**Kick-off: straight-cut aviation snips**

Sheet-metal workers and roofers buy our bench shears but go elsewhere for hand tools. We want straight-cut aviation snips: one-handed shears for ducts, gutters and flashing. Plan for 100,000 a year.

**Cutting**
- Cold-rolled steel to 1.2 mm and stainless to 0.7 mm. The sheet often arrives oiled and must not slide out of the jaws.
- At least 35 mm of cut per squeeze, so long cuts go quickly.
- No more than 240 N of squeeze for 1.2 mm steel anywhere along the cut. Count it at the middle of the palm, about 35 mm in from the handle ends.
- A strong user's 320 N squeeze at that point must leave nothing bent.

**Handling**
- The tool opens by itself after each cut. Closing it empty takes no more than 12 N.
- Open handles span no more than 155 mm over their outsides, for smaller hands.
- It locks shut for the pouch. The thumb of the holding hand works the lock with no more than 15 N, and the lock stays where it is left.
- No longer than 280 mm shut, and no heavier than 450 g.
- It hangs from a shop hook of 3.5 mm wire.

**Life**
- 100,000 full squeezes.
- Outdoor work and damp vans; a wipe of oil is all the care it gets.
- The user can take up play between the blades with ordinary hand tools.

**Cost**
- No more than 7 euros ex works, packed. This is a mid-price tool, so spend where the cutting is and save elsewhere.

Choice of processes and suppliers is open. Please come back with a layout, the load cases behind it, and an honest list of anything that falls short.

The designer's answer:

**What 1.2 mm sheet asks of the hand**

Shears cut at the point where their edges cross. With 14.0 degrees between the edges at the tips and a shear strength near 270 MPa, 1.2 mm steel takes 1.2² × 270 / (2 × tan 14.0°), about 780 N. Stainless of 0.7 mm at 500 MPa takes about 500 N, so the mild steel governs. The tips are the worst place, because the lever is longest there. For strength I take a squeeze of 355 N, a tenth over the brief.

**One lever or two**

A single pivot is cheapest. At the full 280 mm, with jaws of 62 mm and the palm 35 mm from the end, it multiplies the hand by 183 / 62 = 2.95. That needs about 264 N before friction, over the limit.

So I put two levers in series. The blades cross at pivot A. The handles turn on each other at B, 25.5 mm behind A. Each blade tail is pinned to its handle at C, 54 mm behind A and 11.7 mm off the centre line. B is not fixed to the blades, so it can shift as the tool closes. With the palm 130 mm behind B, the tip ratio is 130 / 28.5 × 54 / 62 = 3.97, in a tool 253 mm long.

**Force against reach**

More ratio costs more handle travel. With C only 20 mm behind B, the same jaw opening would need about 38 degrees at the handles and put the grips 160 mm apart, over the limit. At 28.5 mm, 25 degrees opens the jaws 12.7 degrees. The screws' play adds about 3 degrees at the handles, for 140 mm over the grips.

**Edges that hold the sheet and each other**

Straight edges would meet at an ever smaller angle toward the tips. Each edge is therefore an arc of 330 mm radius, which keeps the angle between 11.7 and 14.0 degrees along the whole cut. The ground land has a 75 degree wedge. The front blade's land has 39 teeth at 1 mm pitch, 0.15 mm deep, to hold oiled sheet; the rear one is smooth. The outer part of each jaw is set 0.08 mm across the shear plane at its tip, so the edges press on each other there. Behind the land, a bevel and a sloping relief let the cut sheet pass.

The jaws reach 62 mm from A. Jaws of 59 mm, thinned to about 4.1 mm near the tips, would let 1.2 mm sheet in by only 32 mm, and a full-thickness cut at the very tips would spring their faces apart by an estimated 0.15 mm. Three more millimetres alone would raise that to 0.15 × (62 / 59)³ = 0.17 mm. So the jaws are also thicker, about 4.6 mm near the tips, which brings it back to about 0.15 mm.

**Blades with a forged step**

Blades blanked from flat plate would be cheaper, but their tails would lie on either side of the shear plane, with centres 7 mm apart. At 355 N each C joint carries up to about 1,860 N with the jaws open, so the offset would twist the handles with 13 N m. I forge the blades in 42CrMo4 with a ramp that brings a 6.6 mm tail central behind a 7 mm boss. Forging asks for one flat parting, 5 degrees of draft, rounded edges and 0.3 to 0.5 mm of grinding stock. The blades are hardened right through to about 56 HRC, then ground on both faces, pads, land and opening stop.

**A pivot that stays set**

The pivot bolt has a 6.89 mm shank, and its M6 thread starts 6 mm past the shear plane. Two flats key it in the rear blade. The self-locking nut bears on that same blade, so cutting can't work it loose. The user takes up play with a spanner on the nut, 10 mm across flats. At 355 N with the cut close to the throat, the bolt carries about 7,000 N on 35 mm², or 200 MPa in shear.

**Handles pressed as channels**

Each handle must straddle a blade tail and hold the spring. A forged bar would be strong enough but would need a slot milled for both, and the cost aim rules that out. A channel pressed from 1.8 mm C45 sheet has its two ears already. The left one is 14.2 mm wide and nests in the right one, 18.1 mm wide, with 0.15 mm a side. The inside bend radius is 2.7 mm, one and a half thicknesses.

The left tang is weakest 98.5 mm behind B, where it is 7.7 mm deep: 355 N × 31.5 mm on about 47 mm³ gives 240 MPa. Hardened to 35 HRC, the steel yields near 900 MPa.

Opening ends when the front edge of a handle's back meets a flat ground on its blade's neck. Closing ends 2.4 degrees past the latched position, when a lobe on the left handle meets the front blade's pads. The very tips cross on the way there; latched, their edges are 0.3 mm apart.

**Opening by itself, staying shut**

A torsion spring of 2.2 mm wire sits round the handle screw inside the channels, away from fingers and sheet. Each leg presses on a handle's back. It gives about 0.43 N m open and 1.15 N m shut, which is 3.3 to 8.9 N at the palm.

The latch is a hook on the right handle's C screw that swings round a 7 mm post on the left one. The spring pulls the post into the hook. A light squeeze frees it, since the post moves in by 1.2 mm and the hook's nose needs about 0.4 mm. A wave washer, pressed from 1.1 to 0.7 mm by the screw's shoulder, gives the friction that parks the latch. The latch is stamped from 1.5 mm C45 in a progressive die, then hardened and nickel-plated.

**Screws, grips and bought parts**

The three linkage screws are cold-headed in 23MnB4 with rolled M5 threads. Each nut tightens against a shoulder, whose length sets the side play, or at the latch the wave washer's height, so nobody adjusts these joints. The pivot bolt uses the same steel and process.

The grips are injection-moulded TPE sleeves, 23 mm thick. Each is pressed over three barbs on its handle and needs no glue or screws. The left one carries the hanging eye.

Bought: one M6 and three M5 self-locking nuts, three M5 washers, and the wave washer.

**Order of assembly**

1. Lay the front blade on the rear one, push in the bolt and set the nut until the blades just drag.
2. Place the spring. A fixture holds it wound and the holes in line.
3. Slide on the left handle, then the right one over it. Fit the handle screw, washer and nut.
4. Lay on wave washer and latch. Fit the latch screw, then the post screw, each with washer and nut.
5. Press on the grips.

**Check against the brief**

- **1.2 mm steel under 240 N:** not met for all cold-rolled steel. 780 / 3.97 gives 196 N at the tips, about 217 N with friction. Under 10% is then left below 240 N, and the friction in it is an estimate, so the squeeze must be measured. Even plain DC01 may reach 410 MPa in tension, about 330 MPa in shear, and would take 217 × 330 / 270 = 265 N. For that, B must move nearer to C, and span and strength be worked out again before release. Stainless of 0.7 mm takes less force; edge wear in it is to be tested.
- **Oiled sheet:** serrated; grip to be tested.
- **35 mm of cut:** met at nominal size only. 1.2 mm sheet goes in to 26.6 mm from A, so a squeeze cuts 62 − 26.6 = 35.4 mm, and up to 38 mm with the screws' play. But 0.1 mm too much metal at the opening stop takes off nearly 3 mm, so the tolerances of the flat and of the handle's edge are still to be worked out. Opening shorter jaws wider instead would, with that play, bring the crossing point to the end of the ground land, 17.5 mm from A. A full-thickness cut at the very tips springs the faces apart by an estimated 0.15 mm; whether it stays clean there is to be tested.
- **320 N squeeze:** met by calculation at 355 N. Handles 240 MPa, bolt 200 MPa in shear, linkage screws 35 MPa in shear. Bolt and screws bear about 370 MPa in shear if hardened to class 8.8, which their drawings must call for. The jaws see at most an estimated 900 MPa near the tips, in steel that bears over 1,500; to be proof-tested.
- **Opens by itself, closes with 12 N:** met by calculation, to be tested. The spring gives 0.43 N m when open, against about 0.2 N m of friction. Shut, 8.9 N from the spring and 1.5 N of friction make 10.4 N at the palm.
- **Span of 155 mm:** met, 140 mm with play. The opening stop is sensitive: 0.1 mm there is nearly 3 degrees at the handles, so the flat is ground to size from the eye's hole.
- **280 mm and 450 g:** met, 253 mm and about 415 g.
- **Locks shut, latch at 15 N:** the hook's nose holds the post until the handles are squeezed. The thumb force is estimated at 9 to 13 N, to be tested, as is staying parked.
- **3.5 mm hook:** met, the hole is 4.4 mm.
- **100,000 squeezes:** to be tested. The spring reaches about 1,290 MPa when shut and has no life in reserve beyond that count. Its wind-up must come down, as far as the friction at full opening allows.
- **Damp:** paint, plating and oiled blades; to be tested.
- **Play taken up by the user:** met, at the pivot nut.
- **7 euros:** not costed. Pressed handles, the stamped latch, headed screws and press-on grips serve it.

design.py (build123d, millimetres) builds the pieces and their assembly, and ends with product, the parts list, where each made piece names the folder of its shop programs. Its other words: bodies: what moves as one, the first standing still; joins: how the copies of a body hold; joints: a tree, each at 0 in the pose drawn; after: joints that move first; holds_by: the pair that keeps a setting, or hand, or load; flexible: thin and springy; stops: copies that meet at the end of a range; loops: pins that close a linkage; springs: their two ends; order: each copy with the way it comes from, and how far; show: about six seconds of the product at work; stands: false if it is held, hung or bolted down; yearly: how many are made in a year; spec: the ratings, loads, sizes and flows of such a product.

FILE: design.py
"""Straight-cut aviation snips, shut and latched.

Blades, handles and grips are drawn about the blade pivot: x toward the grips, y toward their own back, z = 0 the shear plane.
"""
from functools import cache
from itertools import accumulate
from math import asin, atan2, cos, degrees, dist, radians, sin, sqrt, tan

from build123d import *


# Linkage
HINGE = (25.5, 0)  # the two handles turn on each other here
LINK = (54, 11.7)  # each blade tail turns in its handle here
FIT = 0.11  # running clearance in a reamed hole, 0.1 once the screw is plated
PIN_HOLE, THREAD_D = 6, 5  # the linkage screws have a shoulder and an M5 end
PIN_D = PIN_HOLE - FIT
OPENING, OVERTRAVEL = 25, 2.4  # degrees either side of latched; the screws' play adds 3, for 140 mm over the open grips
SIDE_PLAY = 0.15  # a side

# Blades
BLADE_T, TAIL_T = 7, 6.6
DRAFT, EDGE_R, STOCK = 5, 0.9, 0.5  # forging draft, edge radius, grinding stock
BOSS_T = BLADE_T + 0.3  # as forged: the outer face is ground too, for the bolt and its nut
TIP_X, SHOULDER_X = -62, 47.3
JAW_AND_HEEL = [(TIP_X, 4, 1.5), (TIP_X, -2.1, 1.5), (-53, -5.3, 60), (-28, -9, 200), (12.8, -13.2, 13), (13.5, 9.6, 8.5)]  # x, y, corner radius
TAIL_BACK = [(SHOULDER_X, 25, 2), (26, 24.7, 85), (8, 19.7, 50), (-14, 6.2, 10)]
EDGE_CROWN, EDGE_ARC, BEVEL = (-21, 2.4), 330, 60  # convex cutting edge, and the forged bevel behind it
WEDGE, EDGE_END, RUN_OUT_R, RUN_OUT_ANGLE = 75, -17.5, 5, 30  # the ground land at the edge, and its run-out into the throat
TOOTH_FIRST, TOOTH_PITCH, TOOTH_DEPTH, TEETH = -21, 1, 0.15, 39  # serration of the front blade's land
JAW_SET, SET_SPAN = 0.08, (-32, -56.2)  # drawn free: each tip leans over the shear plane and springs back, so the edges press with 50 N
THROAT, THROAT_ANGLE, THROAT_LEAN, THROAT_R = (-13, 3), 49, 12, 2  # the wall at which the edge ends
RAMP_ANGLE, RAMP_TOP, RAMP_UNDER = 25, (17.1, 24.7), (19.5, 24.5)  # the step that centres the tail
JAW_SLOPE = (-7, BOSS_T), (-65, 4.3)  # the jaw thins toward its tip, but stays thick enough that a full-thickness cut at the tips springs the faces only about 0.15 mm apart
JAW_BACK = [(-12, -8.5, 7.3, 6), (-25, -4, 6.55, 6.5), (-46, -3, 5.45, 5.5), (-64, 0.2, 4.7, 4.5)]  # its rounding: x, y and z of the crest, width
RELIEF, RELIEF_ANGLE = [(-65, 4.1), (-53, 4.4), (-38, 4.8), (-22, 5.7), (-13, 6.9), (-9, 9)], 15  # slope behind the bevel: x, z at y = 0
EYE_R, PAD_R = 6, 5  # the pads centre the tail in its handle
BELLY_X, BELLY_ANGLE, NECK_ANGLE = 31.6, -10, -27.7  # edges that run to the eye
NECK_FLAT, NECK_L = EYE_R - STOCK, 9.3  # the opening stop: ground on the neck, to size from the eye's hole
RECESS_AT, RECESS_D, RECESS_DEPTH = (27.3, 16.6), 7.6, 0.5  # field for the type mark on the rear blade
BOLT_HOLE, KEY_AF, BOLT_TURN = 7, 6.1, 15  # two flats key the bolt in the rear blade, so that cutting can't work its nut loose

# Handles: the left channel nests in the right one
SHEET, BEND_R = 1.8, 2.7
LEFT_W = 14.2  # room for the spring's coil
RIGHT_W = LEFT_W + 2 * (SHEET + SIDE_PLAY)
BACK_START, BACK_KNEE, KNEE_R = (50.5, 22.5), (79, 20.5), 150
EAR_R, EAR_ANGLE, INNER_ANGLE = 7, 40, 13
EAR_KNEE_X, EAR_ROOT_Y = 26, 19.6
TANG_ANGLE, TANG_X, TANG_END, TANG_TAPER = 3.5, 124, 186, 1
BARBS, BARB_L, BARB_H = (146, 158, 170), 6, 0.8  # saw teeth that bite into the grip
CHANNEL_X = HINGE[0] - EAR_R - 8, TANG_END + 5  # length of the forming tools
LOBE_X, LOBE_PLAY = 58, 0.1  # the left handle's closing stop, and what its trimmed edge may stand proud

# Grips: x, y on the outline, then x, y where the rounded edge meets the flat flank
GRIP_T = 23
MOUTH_X, SQUEEZE_MOUTH, SQUEEZE_END = 90, 0.05, 0.6  # how much the socket is inside the back and each wall
GRIP_EDGE = [(0, 0), (0.3, 0.04), (0.55, 0.13), (0.76, 0.29), (0.91, 0.53), (0.98, 0.8), (1, 1)]  # share of height and of inset
GRIP_BODY = [(87.2, 13, 89.2, 13.4), (89.1, 7.3, 90.3, 8.1), (92, 5.9, 92.5, 7.1), (102, 8.1, 102, 9.6), (117, 11.3, 117, 13.1),
             (132, 13.6, 132, 15.5), (148, 13.3, 148, 15.3), (165, 12.7, 165, 14.7), (178, 13.6, 178, 15.6), (185, 14.8, 184, 16.7),
             (190, 18.8, 187, 19.7), (191.5, 25, 188, 24), (190, 30.3, 187.5, 26.7), (186.5, 31.8, 186.2, 26.8),
             (182, 30, 183.5, 24), (176, 28.4, 177, 21.6), (162, 27.6, 162, 20.8), (148, 28.1, 148, 21.7), (134, 28.7, 134, 22.4)]
GUARD_HORN = [(120, 27.3, 121, 20.6), (108, 25.2, 109, 18.2), (101, 24.5, 100.5, 17.6), (96, 27, 94, 20.5), (93, 32.5, 90.8, 25.5),
              (90.3, 34.9, 89.8, 27.5), (87, 32.5, 88.6, 26), (84.2, 26, 87.8, 22.5), (84.8, 20, 88.3, 18)]
FINGER_HORNS = [(122, 28, 122, 21.7), (114, 31, 113.5, 23.5), (109.5, 36.3, 109.8, 26), (106.8, 38.4, 108.2, 27), (104.8, 36, 107, 25.5),
                (104.2, 29, 105.5, 21.5), (101.5, 25, 102, 18.2), (96.5, 24, 96, 16.6), (91, 25.8, 90.5, 18), (87.5, 29.3, 88, 21.8),
                (85.6, 30.4, 86.9, 23), (83.8, 28, 86.3, 21.5), (83.2, 21, 86.8, 18)]
RIB_FIRST, RIB_PITCH, RIBS, RIB_H, RIB_AXES = 117, 7, 8, 0.35, (5, 6.5)
HANGER_AT, HANGER_R, HANGER_HOLE = (174.3, 10.5), 5.5, 4.4
HANGER_T = 5

# Latch, about its screw: x, y, corner radius
LATCH_T, LATCH_R, LATCH_BEND_R = 1.5, 6.5, 2.3
LATCH_HOLE = PIN_D + 0.2
FLANGE_X, FLANGE_Y = 7, (-24, -7.3)
FLANGE_H, FLANGE_CORNER = 7, 1
OVAL_AT, OVAL_L, OVAL_W, OVAL_H = (1.4, -10.5), 5.6, 2.6, 1.4  # the flat top of the raised oval
POST_D, NOTCH_R = 7, 3.4
HOOK_Y = -2 * LINK[1] - POST_D / 2  # the flank that holds the post
NOTCH_W, NOSE = POST_D + 2.1, 0.45  # the nose keeps the post in until the handles are squeezed
LATCH_OUTLINE = [(LATCH_R, LATCH_R, 6.4), (-7.7, LATCH_R, 6.4), (-5, -9, 20), (-4.4, HOOK_Y + NOTCH_W, 1.5),
                 (5.7, HOOK_Y + NOTCH_W, NOTCH_R), (2.2, HOOK_Y, NOTCH_R), (-0.7, HOOK_Y, NOTCH_R), (-1.8, HOOK_Y + NOSE, 1),
                 (-5.4, HOOK_Y + 0.9, 1.1), (-6.6, HOOK_Y - 0.9, 1.1), (1.4, -33.4, 2), (FLANGE_X, -24.8, 0.8),
                 (FLANGE_X, FLANGE_Y[1], 0), (LATCH_R, FLANGE_Y[1], 0)]
LATCH_PARKED, LATCH_SWING = 70, 273.5  # clear of the post, and right round to the handle screw

# Screws, nuts and washer
HEAD_D, HEAD_H, HEAD_RIM = 9.5, 3.2, 0.9
CROSS_SPAN, CROSS_ARM, CROSS_CORE, CROSS_DEPTH = 4.8, 1.1, 1.3, 2.4
THREAD_PITCH, SCREW_END = 0.8, 8  # M5, and how far it stands out of the shoulder
END_PLAY = 0.1  # left to the handles when nut and washer are tight on their screw's shoulder
HEX_AF, HEX_H = 10, 4
FIELD_R, FIELD_DEPTH, DASH_W, DASH_FROM = 4.4, 0.25, 0.5, 2.2  # six radial ribs in the top of the bolt's head
BOLT_D, BOLT_PITCH, BOLT_L, SHANK_L = 6, 1, 22, 12  # M6; the shank runs well past the shear plane
WASHER_D, WASHER_BORE, WASHER_T = 10, 5.3, 1  # ISO 7089 M5
WAVE_D, WAVE_BORE, WAVE_T, WAVE_GAP = 11, 6.4, 0.5, 0.7  # DIN 137 A M6, 1.1 high when free, and the height it is pressed to
LATCH_Z = RIGHT_W / 2 + WAVE_GAP
POST_TOP = LATCH_Z + LATCH_T + 4 * SIDE_PLAY

# Spring
WIRE, COIL_R, COIL_PITCH, TURNS, PRELOAD = 2.2, 5.8, 2.25, 3.5, 22  # 4 N at the hand when open, 9 N when shut
LEG_R, LEG_ANGLE, LEG_REACH, FOOT_R, FOOT_L = EYE_R + WIRE / 2 + 1, 26, 39.8, 5, 2
LEG_LEAN = 12  # brings each foot to the middle of its handle's back
ARM, ARM_ANGLE = dist(HINGE, LINK), degrees(atan2(LINK[1], LINK[0] - HINGE[0]))
LEG_L, TOE_IN = sqrt(ARM ** 2 - (COIL_R + LEG_R) ** 2), degrees(asin((COIL_R + LEG_R) / ARM)) - ARM_ANGLE  # from the coil to the eye
COIL_ANGLE = 360 * TURNS + 2 * TOE_IN
COIL_H = COIL_PITCH * COIL_ANGLE / 360


def rounded(corners):
    """A face from corners (x, y, radius)."""
    with BuildSketch() as sketch:
        with BuildLine():
            FilletPolyline([c[:2] for c in corners], radius=[c[2] for c in corners], close=True)
        make_face()
    return sketch.face()


def along(centre, offset, angle, x):
    """The point at x on a line of that slope which passes offset above centre."""
    return x, centre[1] + (x - centre[0]) * tan(radians(angle)) + offset / cos(radians(angle))


def round_end(centre, radius, upper, lower):
    """The corner whose rounding lies about centre, between an upper and a lower edge of those slopes."""
    reach, way = radius / sin(radians(lower - upper) / 2), radians(upper + lower) / 2
    return centre[0] + reach * cos(way), centre[1] + reach * sin(way), radius


def bevel_cone():
    """The room above the forged bevel, all along the arc of the cutting edge."""
    axis = Axis((EDGE_CROWN[0], EDGE_CROWN[1] - EDGE_ARC, 0), (0, 0, 1))
    y, run = EDGE_CROWN[1] + STOCK, 1 / tan(radians(BEVEL))
    with BuildPart() as cone:
        with BuildSketch(Plane.YZ.offset(EDGE_CROWN[0])) as section:
            Polygon((y + run, -1), (20, -1), (20, 9), (y - 9 * run, 9), align=None)
        revolve(section.sketch.rotate(axis, -3), axis, 12)
    return cone.part


def on_edge(x, depth=0):
    return x, EDGE_CROWN[1] - EDGE_ARC + sqrt(EDGE_ARC ** 2 - (x - EDGE_CROWN[0]) ** 2) - depth


def cutting_edge(serrated):
    """The ground edge, from its run-out in the throat to past the tip."""
    teeth = [on_edge(TOOTH_FIRST - k * TOOTH_PITCH / 2, TOOTH_DEPTH * (k % 2)) for k in range(2 * TEETH + 1)]
    with BuildLine() as edge:
        root = RadiusArc(on_edge(EDGE_END), teeth[0], -EDGE_ARC)
        JernArc(root @ 0, -(root % 0), RUN_OUT_R, RUN_OUT_ANGLE)
        if serrated:
            Polyline(teeth)
        RadiusArc(teeth[-1 if serrated else 0], on_edge(TIP_X - 2), -EDGE_ARC)
    return edge.wire()


def land_cut(serrated):
    """The room that the wheel sweeps along the cutting edge."""
    edge = cutting_edge(serrated)
    tip, throat = sorted((edge @ 0, edge @ 1), key=lambda p: p.X)
    slope = Vector(0, -cos(radians(WEDGE)), sin(radians(WEDGE)))
    with BuildSketch() as room:
        with BuildLine():
            add(edge)
            Polyline(tip, (tip.X, 6), (throat.X, 6), throat)
        make_face()
    return extrude(Pos(-slope) * room.sketch, 6, dir=slope)


def pad_height(channel):
    return channel / 2 - SHEET - SIDE_PLAY


def steep(faces):
    return [f for f in faces if abs(f.normal_at().Z) < 0.2]


def rim(part, way):
    """The edges between the side walls and the faces that look up (1) or down (-1)."""
    walls = {e for f in steep(part.faces()) for e in f.edges()}
    return [e for f in part.faces() if way * f.normal_at().Z > 0.5 for e in f.edges() if e in walls]


@cache
def blade_forging(channel, recess=False):
    """A blade as forged, parted in one plane, with stock on both faces, the edge, the neck and the eye's pads."""
    outline = rounded([*JAW_AND_HEEL, (*along(LINK, -EYE_R, BELLY_ANGLE, BELLY_X), 20), round_end(LINK, EYE_R, NECK_ANGLE, BELLY_ANGLE),
                       (*along(LINK, EYE_R, NECK_ANGLE, SHOULDER_X), 1), *TAIL_BACK])
    parting, ramp = Plane.XY.offset(-STOCK), Plane.XZ.rotated((0, 0, RAMP_ANGLE))
    with BuildPart() as throat:
        add(bevel_cone())
        split(bisect_by=Plane(Location((*THROAT, 0), (0, 0, THROAT_ANGLE)) * Rot(90 + THROAT_LEAN, 0, 0)), keep=Keep.BOTTOM)
        fillet(throat.edges().sort_by_distance((THROAT[0], 1, BLADE_T / 2))[0], THROAT_R)
    with BuildPart() as upper:  # above the parting: jaw, boss and half the tail
        extrude(parting * outline, BOSS_T + STOCK, dir=(0, 0, 1))
        draft(steep(upper.faces()), parting, DRAFT)
        extrude(ramp * rounded([(RAMP_TOP[0], 9, 0), (RAMP_TOP[0], BOSS_T, 0), (RAMP_TOP[1], TAIL_T / 2, 3), (70, TAIL_T / 2, 0), (70, 9, 0)]),
                40, both=True, mode=Mode.SUBTRACT)
        with BuildSketch(Plane.XZ):
            Polygon(*JAW_SLOPE, (JAW_SLOPE[1][0], 9), (JAW_SLOPE[0][0], 9), align=None)
        extrude(amount=20, both=True, mode=Mode.SUBTRACT)
        fillet(rim(upper, 1), EDGE_R)
        for x, y, z, width in JAW_BACK:
            with BuildSketch(Plane.YZ.offset(x)):
                with BuildLine():
                    back = TangentArc((y, z), (y - width, z - 0.4 * width), tangent=(-1, -0.05))
                    Polyline(back @ 1, (y - width, 9), (y, 9), back @ 0)
                make_face()
        loft(mode=Mode.SUBTRACT)
        with BuildSketch(Plane.XZ):
            with BuildLine():
                Spline(RELIEF)
                Polyline(RELIEF[-1], (RELIEF[0][0], RELIEF[-1][1]), RELIEF[0])
            make_face()
        extrude(amount=9, dir=(0, cos(radians(RELIEF_ANGLE)), -sin(radians(RELIEF_ANGLE))), both=True, mode=Mode.SUBTRACT)
        add(throat.part, mode=Mode.SUBTRACT)
    with BuildPart() as lower:  # below it: the other half of the tail
        extrude(parting * outline, TAIL_T / 2 - STOCK, dir=(0, 0, -1))
        draft(steep(lower.faces()), parting, -DRAFT)
        fillet(rim(lower, -1), EDGE_R)
        extrude(ramp * rounded([(-70, 0, 0), (RAMP_UNDER[0], 0, 0), (RAMP_UNDER[1], -TAIL_T / 2, 0), (RAMP_UNDER[1], -9, 0), (-70, -9, 0)]),
                40, both=True, mode=Mode.SUBTRACT)
    with BuildPart() as blade:
        add([upper.part, lower.part])
        for way in (1, -1):
            with BuildSketch(Plane((*LINK, way * TAIL_T / 2), z_dir=(0, 0, way))):
                Circle(PAD_R)
            extrude(amount=pad_height(channel) + STOCK - TAIL_T / 2, taper=DRAFT)
        if recess:
            with Locations((*RECESS_AT, -TAIL_T / 2)):
                Cone(RECESS_D / 2, RECESS_D / 2 - RECESS_DEPTH, RECESS_DEPTH, align=(Align.CENTER, Align.CENTER, Align.MIN), mode=Mode.SUBTRACT)
    return blade.part


def key_section(play=0, turn=0):
    with BuildSketch() as section:
        Circle((BOLT_HOLE - play) / 2)
        Rectangle(KEY_AF - play, 2 * BOLT_HOLE, rotation=turn, mode=Mode.INTERSECT)
    return section.face()


def make_blade(channel, rear):
    with BuildPart() as blade:
        add(blade_forging(channel, recess=rear))
        with BuildSketch(Plane.XZ.rotated((0, 0, RAMP_ANGLE))):  # ground inner face, with the jaw's set
            Polygon((RAMP_UNDER[0], 0), (SET_SPAN[0], 0), (2 * SET_SPAN[1] - SET_SPAN[0], -2 * JAW_SET), (TIP_X - 20, -1), (RAMP_UNDER[0], -1), align=None)
        extrude(amount=50, both=True, mode=Mode.SUBTRACT)
        split(bisect_by=Plane.XY.offset(BLADE_T), keep=Keep.BOTTOM)  # ground outer face
        with Locations(*[(*LINK, way * (pad_height(channel) + 0.5)) for way in (1, -1)]):  # ground pads
            Cylinder(EYE_R, 1, mode=Mode.SUBTRACT)
        with Locations(Pos(LINK) * Rot(0, 0, NECK_ANGLE) * Pos(-NECK_L, NECK_FLAT)):  # opening stop
            Box(20, 1, 20, align=(Align.MIN, Align.MIN, Align.CENTER), mode=Mode.SUBTRACT)
        add(land_cut(serrated=not rear), mode=Mode.SUBTRACT)
        if rear:
            extrude(key_section(turn=-BOLT_TURN), BOSS_T, both=True, mode=Mode.SUBTRACT)
        else:
            Hole(BOLT_HOLE / 2)
        with Locations(LINK):
            Hole(PIN_HOLE / 2)
    return blade.part


def make_front_blade():
    return make_blade(RIGHT_W, rear=False)


def make_rear_blade():
    return make_blade(LEFT_W, rear=True)


def channel_body(width, inset=0):
    """All that a handle's channel encloses before it is trimmed, inset from its outer faces."""
    start, end, depth = *CHANNEL_X, -20
    slope = degrees(atan2(BACK_KNEE[1] - BACK_START[1], BACK_KNEE[0] - BACK_START[0]))
    first, last = along(BACK_KNEE, -inset, slope, start), along(BACK_KNEE, -inset, TANG_ANGLE, end)
    with BuildPart() as body:
        extrude(rounded([(*first, 0), (BACK_KNEE[0], BACK_KNEE[1] - inset, KNEE_R + inset), (*last, 0), (end, depth, 0), (start, depth, 0)]),
                width / 2 - inset, both=True)
        fillet([e for e in body.edges() if min(v.Y for v in e.vertices()) > depth + 1 and abs(e.center().Z) > 1], BEND_R + SHEET - inset)
    return body.part


def tang_edge(x):
    """The open edge of a handle, deep inside its grip."""
    return along(along(HINGE, -EAR_R, INNER_ANGLE, TANG_X), 0, TANG_ANGLE + TANG_TAPER, x)


def handle_outline(lobe):
    """A handle's wall. The lobe of the left one meets the front blade's pads when the tool is squeezed shut."""
    pad = PAD_R - (LEFT_W / 2 - SHEET - TAIL_T / 2) * tan(radians(DRAFT))
    angle = degrees(asin((EAR_R + pad + LOBE_PLAY) / ARM)) - ARM_ANGLE + OVERTRAVEL if lobe else INNER_ANGLE
    stop = [(*along(HINGE, -EAR_R, angle, LOBE_X), 3), (*along(HINGE, -EAR_R, INNER_ANGLE, LOBE_X + 3), 2)] if lobe else []
    barbs = [corner for x in BARBS for corner in ((*tang_edge(x), 0), (x, tang_edge(x)[1] - BARB_H, 0), (*tang_edge(x + BARB_L), 0))]
    return [(BACK_START[0], 30, 0), (BACK_START[0], EAR_ROOT_Y, 1), (*along(HINGE, EAR_R, EAR_ANGLE, EAR_KNEE_X), 20),
            round_end(HINGE, EAR_R, EAR_ANGLE, angle), *stop, (*tang_edge(TANG_X), 50), *barbs, (*tang_edge(TANG_END), 2), (TANG_END, 30, 0)]


def make_handle(width, lobe):
    with BuildPart() as handle:
        add(channel_body(width))
        add(channel_body(width, SHEET), mode=Mode.SUBTRACT)
        extrude(rounded(handle_outline(lobe)), width, both=True, mode=Mode.INTERSECT)
        with Locations(HINGE, LINK):
            Hole(PIN_HOLE / 2)
    return handle.part


def make_right_handle():
    return make_handle(RIGHT_W, lobe=False)


def make_left_handle():
    return make_handle(LEFT_W, lobe=True)


def squeeze(x):
    return SQUEEZE_MOUTH + (SQUEEZE_END - SQUEEZE_MOUTH) * (x - MOUTH_X) / (TANG_END - MOUTH_X)


def grip_socket(width, start=70):
    """The room in a grip: it starts easily, tightens toward its floor, and is pressed on until the handle bottoms."""
    back = [(*along(BACK_KNEE, -squeeze(x), TANG_ANGLE, x), 0) for x in (start, TANG_END)]
    flank = [(x, width / 2 - squeeze(x)) for x in (start, TANG_END)]
    with BuildPart() as socket:
        extrude(rounded([*back, (*tang_edge(TANG_END), 0), (*tang_edge(TANG_X), 50),
                         (*along(HINGE, -EAR_R, INNER_ANGLE, start), 0)]), width, both=True)
        with BuildSketch(Plane.XZ):
            Polygon(*[(x, -z) for x, z in flank], *flank[::-1], align=None)
        extrude(amount=40, both=True, mode=Mode.INTERSECT)
        fillet(socket.edges().sort_by(SortBy.LENGTH)[-2:], BEND_R + SHEET - SQUEEZE_MOUTH)
    return socket.part


def grip_body(horns):
    """A solid grip: its outline on the parting plane, rounded off to two flat flanks."""
    rows = GRIP_BODY + horns
    steps = list(accumulate((sqrt(dist(a[:2], b[:2]) + dist(a[2:], b[2:])) for a, b in zip(rows, rows[1:] + rows[:1])), initial=0))
    with BuildPart() as body:
        loft([Face(Wire([Edge.make_spline([(x + (u - x) * inset, y + (v - y) * inset, rise * GRIP_T / 2) for x, y, u, v in rows],
                                          periodic=True, parameters=steps)])) for rise, inset in GRIP_EDGE])
        mirror(about=Plane.XY)
    return body.part


@cache
def right_grip_body():
    body = grip_body(GUARD_HORN)
    back = body.edges().filter_by_position(Axis.Z, -0.01, 0.01).sort_by(SortBy.LENGTH)[-1]
    with BuildPart() as rib:
        with BuildSketch():
            Ellipse(*RIB_AXES)
            split(bisect_by=Plane.XZ)
        revolve(axis=Axis.X)
    crests = [back.closest_points(Vertex(RIB_FIRST + k * RIB_PITCH, 32, 0))[0] for k in range(RIBS)]
    with BuildPart() as grip:
        add(body)
        with Locations([crest - (0, RIB_AXES[1] - RIB_H, 0) for crest in crests]):
            add(rib.part)
    return grip.part

@cache
def left_grip_body():
    with BuildPart() as hanger:
        with BuildSketch():
            with Locations((HANGER_AT[0], HANGER_AT[1] + 0.5)):
                SlotCenterToCenter(1, 2 * HANGER_R, rotation=90)
        extrude(amount=HANGER_T / 2, both=True)
        fillet(hanger.edges().filter_by(Plane.XY), 1.2)
    with BuildPart() as grip:
        add([grip_body(FINGER_HORNS), hanger.part])
        with Locations(HANGER_AT):
            Hole(HANGER_HOLE / 2)
    return grip.part


def make_grip(body, width):
    with BuildPart() as grip:
        add(body)
        add(grip_socket(width), mode=Mode.SUBTRACT)
    return grip.part


def make_right_grip():
    return make_grip(right_grip_body(), RIGHT_W)

def make_left_grip():
    return make_grip(left_grip_body(), LEFT_W)


def make_latch():
    outer = LATCH_BEND_R + LATCH_T
    with BuildPart() as latch:
        extrude(rounded(LATCH_OUTLINE), LATCH_T, dir=(0, 0, 1))
        with BuildSketch(Plane.XZ.offset(-FLANGE_Y[1])):  # thumb flange
            with Locations((FLANGE_X, outer)):
                Circle(outer)
                Circle(LATCH_BEND_R, mode=Mode.SUBTRACT)
                Rectangle(outer, outer, align=(Align.MIN, Align.MAX), mode=Mode.INTERSECT)
            with Locations((FLANGE_X + LATCH_BEND_R, outer)):
                Rectangle(LATCH_T, FLANGE_H - outer, align=Align.MIN)
        extrude(amount=FLANGE_Y[1] - FLANGE_Y[0])
        fillet(latch.edges().filter_by(Axis.X).group_by(Axis.Z)[-1], FLANGE_CORNER)
        for z, mode in ((LATCH_T, Mode.ADD), (0, Mode.SUBTRACT)):  # raised oval
            with BuildSketch(Plane.XY.offset(z)):
                with Locations(OVAL_AT):
                    SlotOverall(OVAL_L + 2 * OVAL_H, OVAL_W + 2 * OVAL_H, rotation=90)
            extrude(amount=OVAL_H, taper=45, mode=mode)
        fillet(latch.edges().filter_by_position(Axis.Z, LATCH_T + OVAL_H - 0.01, LATCH_T + OVAL_H + 0.01), 0.8)
        Hole(LATCH_HOLE / 2)
    return latch.part


def cross_outline():
    arm = [(CROSS_CORE, -CROSS_ARM / 2), (CROSS_SPAN / 2, -CROSS_ARM / 2), (CROSS_SPAN / 2, CROSS_ARM / 2), (CROSS_CORE, CROSS_ARM / 2)]
    return [tuple(Vector(p).rotate(Axis.Z, turn))[:2] for turn in range(0, 360, 90) for p in arm]


def shank_profile(length, shoulder, shank_d, thread_d, pitch, rolled=True):
    """Half section (r, z) from the tip up to a shoulder; the thread, or its blank."""
    neck = (thread_d - 0.65 * pitch) / 2
    end = thread_d / 2 if rolled else neck
    run_out = [(end, -shoulder - pitch), (neck, -shoulder - pitch)] if rolled else []
    return [(0, -length), (end - 0.5, -length), (end, 0.5 - length), *run_out, (neck, -shoulder), (shank_d / 2, -shoulder)]


def screw_profile(grip, collar=0, rolled=True):
    """Half section (r, z) of a linkage screw, from its tip to the rim of its head. grip: from the head to the shoulder."""
    post = [(PIN_D / 2, -collar), (POST_D / 2, -collar), (POST_D / 2, 0)] if collar else [(PIN_D / 2, 0)]
    return [*shank_profile(grip + SCREW_END, grip, PIN_D, THREAD_D, THREAD_PITCH, rolled), *post, (HEAD_D / 2, 0), (HEAD_D / 2, HEAD_RIM)]


def make_screw(grip, collar=0):
    profile = screw_profile(grip, collar)
    with BuildPart() as screw:
        with BuildSketch(Plane.XZ):
            with BuildLine():
                Polyline((0, HEAD_H), *profile)
                TangentArc((0, HEAD_H), profile[-1], tangent=(1, 0))
            make_face()
        revolve(axis=Axis.Z)
        with BuildSketch(Plane.XY.offset(HEAD_H - CROSS_DEPTH)):
            Polygon(cross_outline(), align=None)
        extrude(amount=CROSS_DEPTH, mode=Mode.SUBTRACT)
    return screw.part


HANDLE_SCREW = dict(grip=RIGHT_W + END_PLAY)
LATCH_SCREW = dict(grip=LATCH_Z + LATCH_T + RIGHT_W / 2)
POST_SCREW = dict(grip=POST_TOP + LEFT_W / 2 + END_PLAY, collar=POST_TOP - LEFT_W / 2)


def make_handle_screw():
    return make_screw(**HANDLE_SCREW)


def make_latch_screw():
    return make_screw(**LATCH_SCREW)


def make_post_screw():
    return make_screw(**POST_SCREW)


def hexagon(across, height, both_ends):
    """A hexagon with its corners turned off."""
    corner, flat = across / sqrt(3), across / 2
    drop = (corner - flat) * tan(radians(30)) + 0.1
    with BuildPart() as prism:
        with BuildSketch():
            RegularPolygon(flat, 6, major_radius=False)
        extrude(amount=height)
        with BuildSketch(Plane.XZ):
            Polygon((0, 0), (flat - 0.1, 0), (corner + 0.1, drop * both_ends), (corner + 0.1, height - drop), (flat - 0.1, height), (0, height), align=None)
        revolve(axis=Axis.Z, mode=Mode.INTERSECT)
    return prism.part


def bolt_profile(rolled=True):
    return [*shank_profile(BOLT_L, SHANK_L, BOLT_HOLE - FIT, BOLT_D, BOLT_PITCH, rolled), ((BOLT_HOLE - FIT) / 2, 0)]


def bolt_field():
    """The sunk field of the bolt's head, round its six ribs."""
    with BuildSketch() as field:
        Circle(FIELD_R)
        with PolarLocations(DASH_FROM, 6, start_angle=30):
            Rectangle(FIELD_R, DASH_W, align=(Align.MIN, Align.CENTER), mode=Mode.SUBTRACT)
    return field.face()


def make_pivot_bolt():
    with BuildPart() as bolt:
        with BuildSketch(Plane.XZ):
            Polygon(*bolt_profile(), (0, 0), align=None)
        revolve(axis=Axis.Z)
        with Locations(*[(way * ((KEY_AF - FIT) / 2 + 1), 0) for way in (1, -1)]):  # key flats
            Box(2, BOLT_HOLE, SHANK_L, align=(Align.CENTER, Align.CENTER, Align.MAX), mode=Mode.SUBTRACT)
        add(hexagon(HEX_AF, HEX_H, both_ends=False))
        extrude(Pos(0, 0, HEX_H) * bolt_field(), FIELD_DEPTH, dir=(0, 0, -1), mode=Mode.SUBTRACT)
    return bolt.part


def make_nut(thread, across, hex_h, height):
    """ISO 7040 nylon-insert nut."""
    with BuildPart() as nut:
        Cylinder(0.47 * across, height, align=(Align.CENTER, Align.CENTER, Align.MIN))
        fillet(nut.edges().sort_by(Axis.Z)[-1], 0.6)
        add(hexagon(across, hex_h, both_ends=True))
        Hole(thread / 2)
    return nut.part


def make_washer():
    with BuildPart() as washer:
        Cylinder(WASHER_D / 2, WASHER_T, align=(Align.CENTER, Align.CENTER, Align.MIN))
        Hole(WASHER_BORE / 2)
    return washer.part


def make_wave_washer():
    """One bow, as fitted: its rim stands on the handle and its crest presses on the latch."""
    bow = WAVE_GAP - WAVE_T
    radius = (WAVE_D ** 2 / 4 + bow ** 2) / (2 * bow)
    with BuildPart() as washer:
        with BuildSketch(Plane.XZ):
            with Locations((0, bow - radius)):
                Circle(radius + WAVE_T)
                Circle(radius, mode=Mode.SUBTRACT)
        extrude(amount=WAVE_D, both=True)
        Cylinder(WAVE_D / 2, WAVE_D, mode=Mode.INTERSECT)
        Hole(WAVE_BORE / 2)
    return washer.part


def spring_leg(way):
    """The centre line of a leg: back from the coil, round the blade's eye, and out to a foot on the handle's back."""
    with BuildLine() as leg:
        line = Line((0, 0), (LEG_L, 0))
        arc = JernArc(line @ 1, line % 1, LEG_R, way * LEG_ANGLE)
        line = PolarLine(arc @ 1, LEG_REACH, way * LEG_ANGLE)
        arc = JernArc(line @ 1, line % 1, FOOT_R, -way * LEG_ANGLE)
        PolarLine(arc @ 1, FOOT_L, 0)
    return Rot(0, 0, -way * TOE_IN) * Pos(0, way * COIL_R, -way * COIL_H / 2) * Rot(LEG_LEAN, 0, 0) * leg.wire()


def make_spring():
    coil = Helix(COIL_PITCH, COIL_H, COIL_R, center=(0, 0, -COIL_H / 2)).rotate(Axis.Z, 90 - TOE_IN)
    path = Wire([*spring_leg(1).edges(), *coil.edges(), *spring_leg(-1).edges()])
    with BuildPart() as spring:
        with BuildSketch(Plane(path @ 0, z_dir=path % 0)):
            Circle(WIRE / 2)
        sweep(path=path)
    return spring.part


FLOOR = Pos(0, 0, RIGHT_W / 2 + END_PLAY + SCREW_END) * Rot(0, 0, -90)
OVER = Rot(180, 0, 0)
POST = LINK[0], -LINK[1]


def place(point, z=0):
    return FLOOR * Pos(*point, z)


def at(point, z=0):
    return list(place(point, z).position)


if __name__ == "__main__":
    nut = make_nut(THREAD_D, 8, 4.7, 6.2)
    washer = make_washer()
    under = [place(HINGE, -RIGHT_W / 2 - END_PLAY) * OVER, place(LINK, -RIGHT_W / 2) * OVER, place(POST, -LEFT_W / 2 - END_PLAY) * OVER]
    assembly = Compound(children=[
        FLOOR * make_front_blade(),  # Front blade-1
        FLOOR * OVER * make_rear_blade(),  # Rear blade-1
        place((0, 0), BLADE_T) * Rot(0, 0, BOLT_TURN) * make_pivot_bolt(),  # Pivot bolt-1
        place((0, 0), -BLADE_T) * OVER * make_nut(BOLT_D, HEX_AF, 5.2, 7),  # Pivot nut-1
        FLOOR * make_right_handle(),  # Right handle-1
        FLOOR * OVER * make_left_handle(),  # Left handle-1
        place(HINGE) * make_spring(),  # Spring-1
        place(HINGE, RIGHT_W / 2) * Rot(0, 0, 20) * make_handle_screw(),  # Handle screw-1
        place(LINK, LATCH_Z + LATCH_T) * Rot(0, 0, -15) * make_latch_screw(),  # Latch screw-1
        place(POST, POST_TOP) * make_post_screw(),  # Post screw-1
        *[seat * washer for seat in under],  # Washer
        *[seat * Pos(0, 0, WASHER_T) * nut for seat in under],  # Nut
        place(LINK, RIGHT_W / 2) * make_wave_washer(),  # Wave washer-1
        place(LINK, LATCH_Z) * make_latch(),  # Latch-1
        FLOOR * make_right_grip(),  # Right grip-1
        FLOOR * OVER * make_left_grip(),  # Left grip-1
    ])

UP, DOWN = [0, 0, 1], [0, 0, -1]
SLIDE_ON = sin(radians(TANG_ANGLE)), -cos(radians(TANG_ANGLE))
FEET = [list((place(HINGE) * spring_leg(way)) @ 1) for way in (1, -1)]


def jaw_angle(turn):
    """How far the blades open when the handles open by turn."""
    return 2 * degrees(asin(ARM * sin(radians(ARM_ANGLE + turn / 2)) / dist((0, 0), LINK)) - atan2(LINK[1], LINK[0]))


def threaded(d, pitch, start, end):
    return [{"male": True, "d": d, "pitch": pitch, "from": [0, 0, start], "to": [0, 0, end]}]


def screw_piece(folder, grip, collar=0):
    return {"folder": folder, "material": "bolt steel 23MnB4", "finish": "nickel",
            "threads": threaded(THREAD_D, THREAD_PITCH, -grip - THREAD_PITCH, -grip - SCREW_END)}


product = {
    "name": "Aviation snips",
    "yearly": 100000,
    "pieces": {
        "Front blade": {"folder": "front_blade", "material": "alloy steel 42CrMo4", "finish": "#6e706b steel"},
        "Rear blade": {"folder": "rear_blade", "material": "alloy steel 42CrMo4", "finish": "#6e706b steel"},
        "Pivot bolt": {"folder": "pivot_bolt", "material": "bolt steel 23MnB4", "finish": "nickel",
                       "threads": threaded(BOLT_D, BOLT_PITCH, -SHANK_L - BOLT_PITCH, -BOLT_L)},
        # The pivot nut is drawn up until no play is left and the blades just drag, at about 80 N
        "Pivot nut": {"bought": "ISO7040 M6"},
        "Right handle": {"folder": "right_handle", "material": "steel C45", "finish": "black paint"},
        "Left handle": {"folder": "left_handle", "material": "steel C45", "finish": "black paint"},
        "Spring": {"folder": "spring", "material": "spring steel", "finish": "blackened steel", "flexible": True},
        "Handle screw": screw_piece("handle_screw", **HANDLE_SCREW),
        "Latch screw": screw_piece("latch_screw", **LATCH_SCREW),
        "Post screw": screw_piece("post_screw", **POST_SCREW),
        "Nut": {"bought": "ISO7040 M5"},
        "Washer": {"bought": "ISO7089 M5"},
        "Wave washer": {"bought": "curved spring washer DIN137 A 6.4 x 11 x 0.5, for M6, 1.1 high free", "material": "spring steel",
                        "finish": "blackened steel", "flexible": True},
        "Latch": {"folder": "latch", "material": "steel C45", "finish": "nickel"},
        "Right grip": {"folder": "right_grip", "material": "TPE", "finish": "#202428 plastic"},
        "Left grip": {"folder": "left_grip", "material": "TPE", "finish": "#202428 plastic"},
    },
    "bodies": {
        "left handle": ["Left handle-1", "Left grip-1", "Post screw-1", "Washer-3", "Nut-3", "Spring-1"],
        "right handle": ["Right handle-1", "Right grip-1", "Handle screw-1", "Washer-1", "Nut-1",
                         "Latch screw-1", "Washer-2", "Nut-2", "Wave washer-1"],
        "rear blade": ["Rear blade-1", "Pivot bolt-1", "Pivot nut-1"],
        "front blade": ["Front blade-1"],
        "latch": ["Latch-1"],
    },
    "joins": [["Right grip-1", "Right handle-1", "press"], ["Left grip-1", "Left handle-1", "press"]],
    "joints": [
        {"name": "handles", "type": "hinge", "on": "left handle", "moves": "right handle", "at": at(HINGE), "axis": UP,
         "range": [-OVERTRAVEL, OPENING], "after": {"latch": LATCH_PARKED}, "holds_by": ["Latch-1", "Post screw-1"]},
        {"name": "tail", "type": "hinge", "on": "left handle", "moves": "rear blade", "at": at(POST), "axis": UP,
         "range": [(turn - jaw_angle(turn)) / 2 for turn in (-OVERTRAVEL, OPENING)], "after": {"latch": LATCH_PARKED}},
        {"name": "jaws", "type": "hinge", "on": "rear blade", "moves": "front blade", "at": at((0, 0)), "axis": UP,
         "range": [jaw_angle(turn) for turn in (-OVERTRAVEL, OPENING)], "after": {"latch": LATCH_PARKED}},
        {"name": "latch", "type": "hinge", "on": "right handle", "moves": "latch", "at": at(LINK), "axis": UP,
         "range": [0, LATCH_SWING], "after": {"handles": -OVERTRAVEL}, "holds_by": ["Wave washer-1", "Latch-1"]},
    ],
    "loops": [{"between": ["front blade", "right handle"], "at": at(LINK), "axis": UP}],
    "stops": [
        {"joint": "handles", "at": OPENING, "between": ["Left handle-1", "Rear blade-1"]},
        {"joint": "handles", "at": -OVERTRAVEL, "between": ["Left handle-1", "Front blade-1"]},
        {"joint": "latch", "at": LATCH_SWING, "between": ["Latch-1", "Handle screw-1"]},
        {"joint": "latch", "at": 0, "between": ["Latch-1", "Post screw-1"]},
    ],
    "springs": [{"copy": "Spring-1", "from": ["right handle", FEET[0]], "to": ["left handle", FEET[1]]}],
    # A fixture holds the spring wound and the holes in line until the screws are in; the steps show the pieces only
    "order": [
        {"put": ["Rear blade-1"]},
        {"put": ["Front blade-1"], "from": UP, "travel": 20},
        {"put": ["Pivot bolt-1"], "from": UP, "travel": 25},
        {"put": ["Pivot nut-1"], "from": DOWN, "travel": 15},
        {"put": ["Spring-1"], "from": UP, "travel": 20},
        {"put": ["Left handle-1"], "from": [-1, -1, 0], "travel": 60},
        {"put": ["Right handle-1"], "from": [1, 0, 0], "travel": 50},
        {"put": ["Handle screw-1"], "from": UP, "travel": 30},
        {"put": ["Washer-1"], "from": DOWN, "travel": 15},
        {"put": ["Nut-1"], "from": DOWN, "travel": 15},
        {"put": ["Wave washer-1"], "from": UP, "travel": 15},
        {"put": ["Latch-1"], "from": UP, "travel": 15},
        {"put": ["Latch screw-1"], "from": UP, "travel": 30},
        {"put": ["Washer-2"], "from": DOWN, "travel": 15},
        {"put": ["Nut-2"], "from": DOWN, "travel": 15},
        {"put": ["Post screw-1"], "from": UP, "travel": 30},
        {"put": ["Washer-3"], "from": DOWN, "travel": 15},
        {"put": ["Nut-3"], "from": DOWN, "travel": 15},
        {"put": ["Right grip-1"], "from": [SLIDE_ON[0], SLIDE_ON[1], 0], "travel": 110},
        {"put": ["Left grip-1"], "from": [-SLIDE_ON[0], SLIDE_ON[1], 0], "travel": 110},
    ],
    "show": [
        {"move": {"handles": -OVERTRAVEL}, "seconds": 0.4},
        {"move": {"latch": LATCH_PARKED}, "seconds": 0.7},
        {"move": {"handles": OPENING}, "seconds": 0.9},
        {"move": {"handles": -OVERTRAVEL}, "seconds": 1},
        {"move": {"handles": OPENING}, "seconds": 0.9},
        {"move": {"handles": -OVERTRAVEL}, "seconds": 1},
        {"move": {"latch": 0}, "seconds": 0.7},
        {"move": {"handles": 0}, "seconds": 0.4},
    ],
    "stands": False,
    "spec": {
        "size": [None, 253, None], "grams": 415,
        "loads": [{"on": "Right grip-1", "newtons": 355, "way": [-1, 0, 0], "at": at((HINGE[0] + 130, 28))}],
        "work": [{"drive": "handles", "by": "hand", "out": "jaws", "travel": 14, "newtons": 48400}],  # N mm: 1.2 mm steel takes 780 N at the tips
    },
}
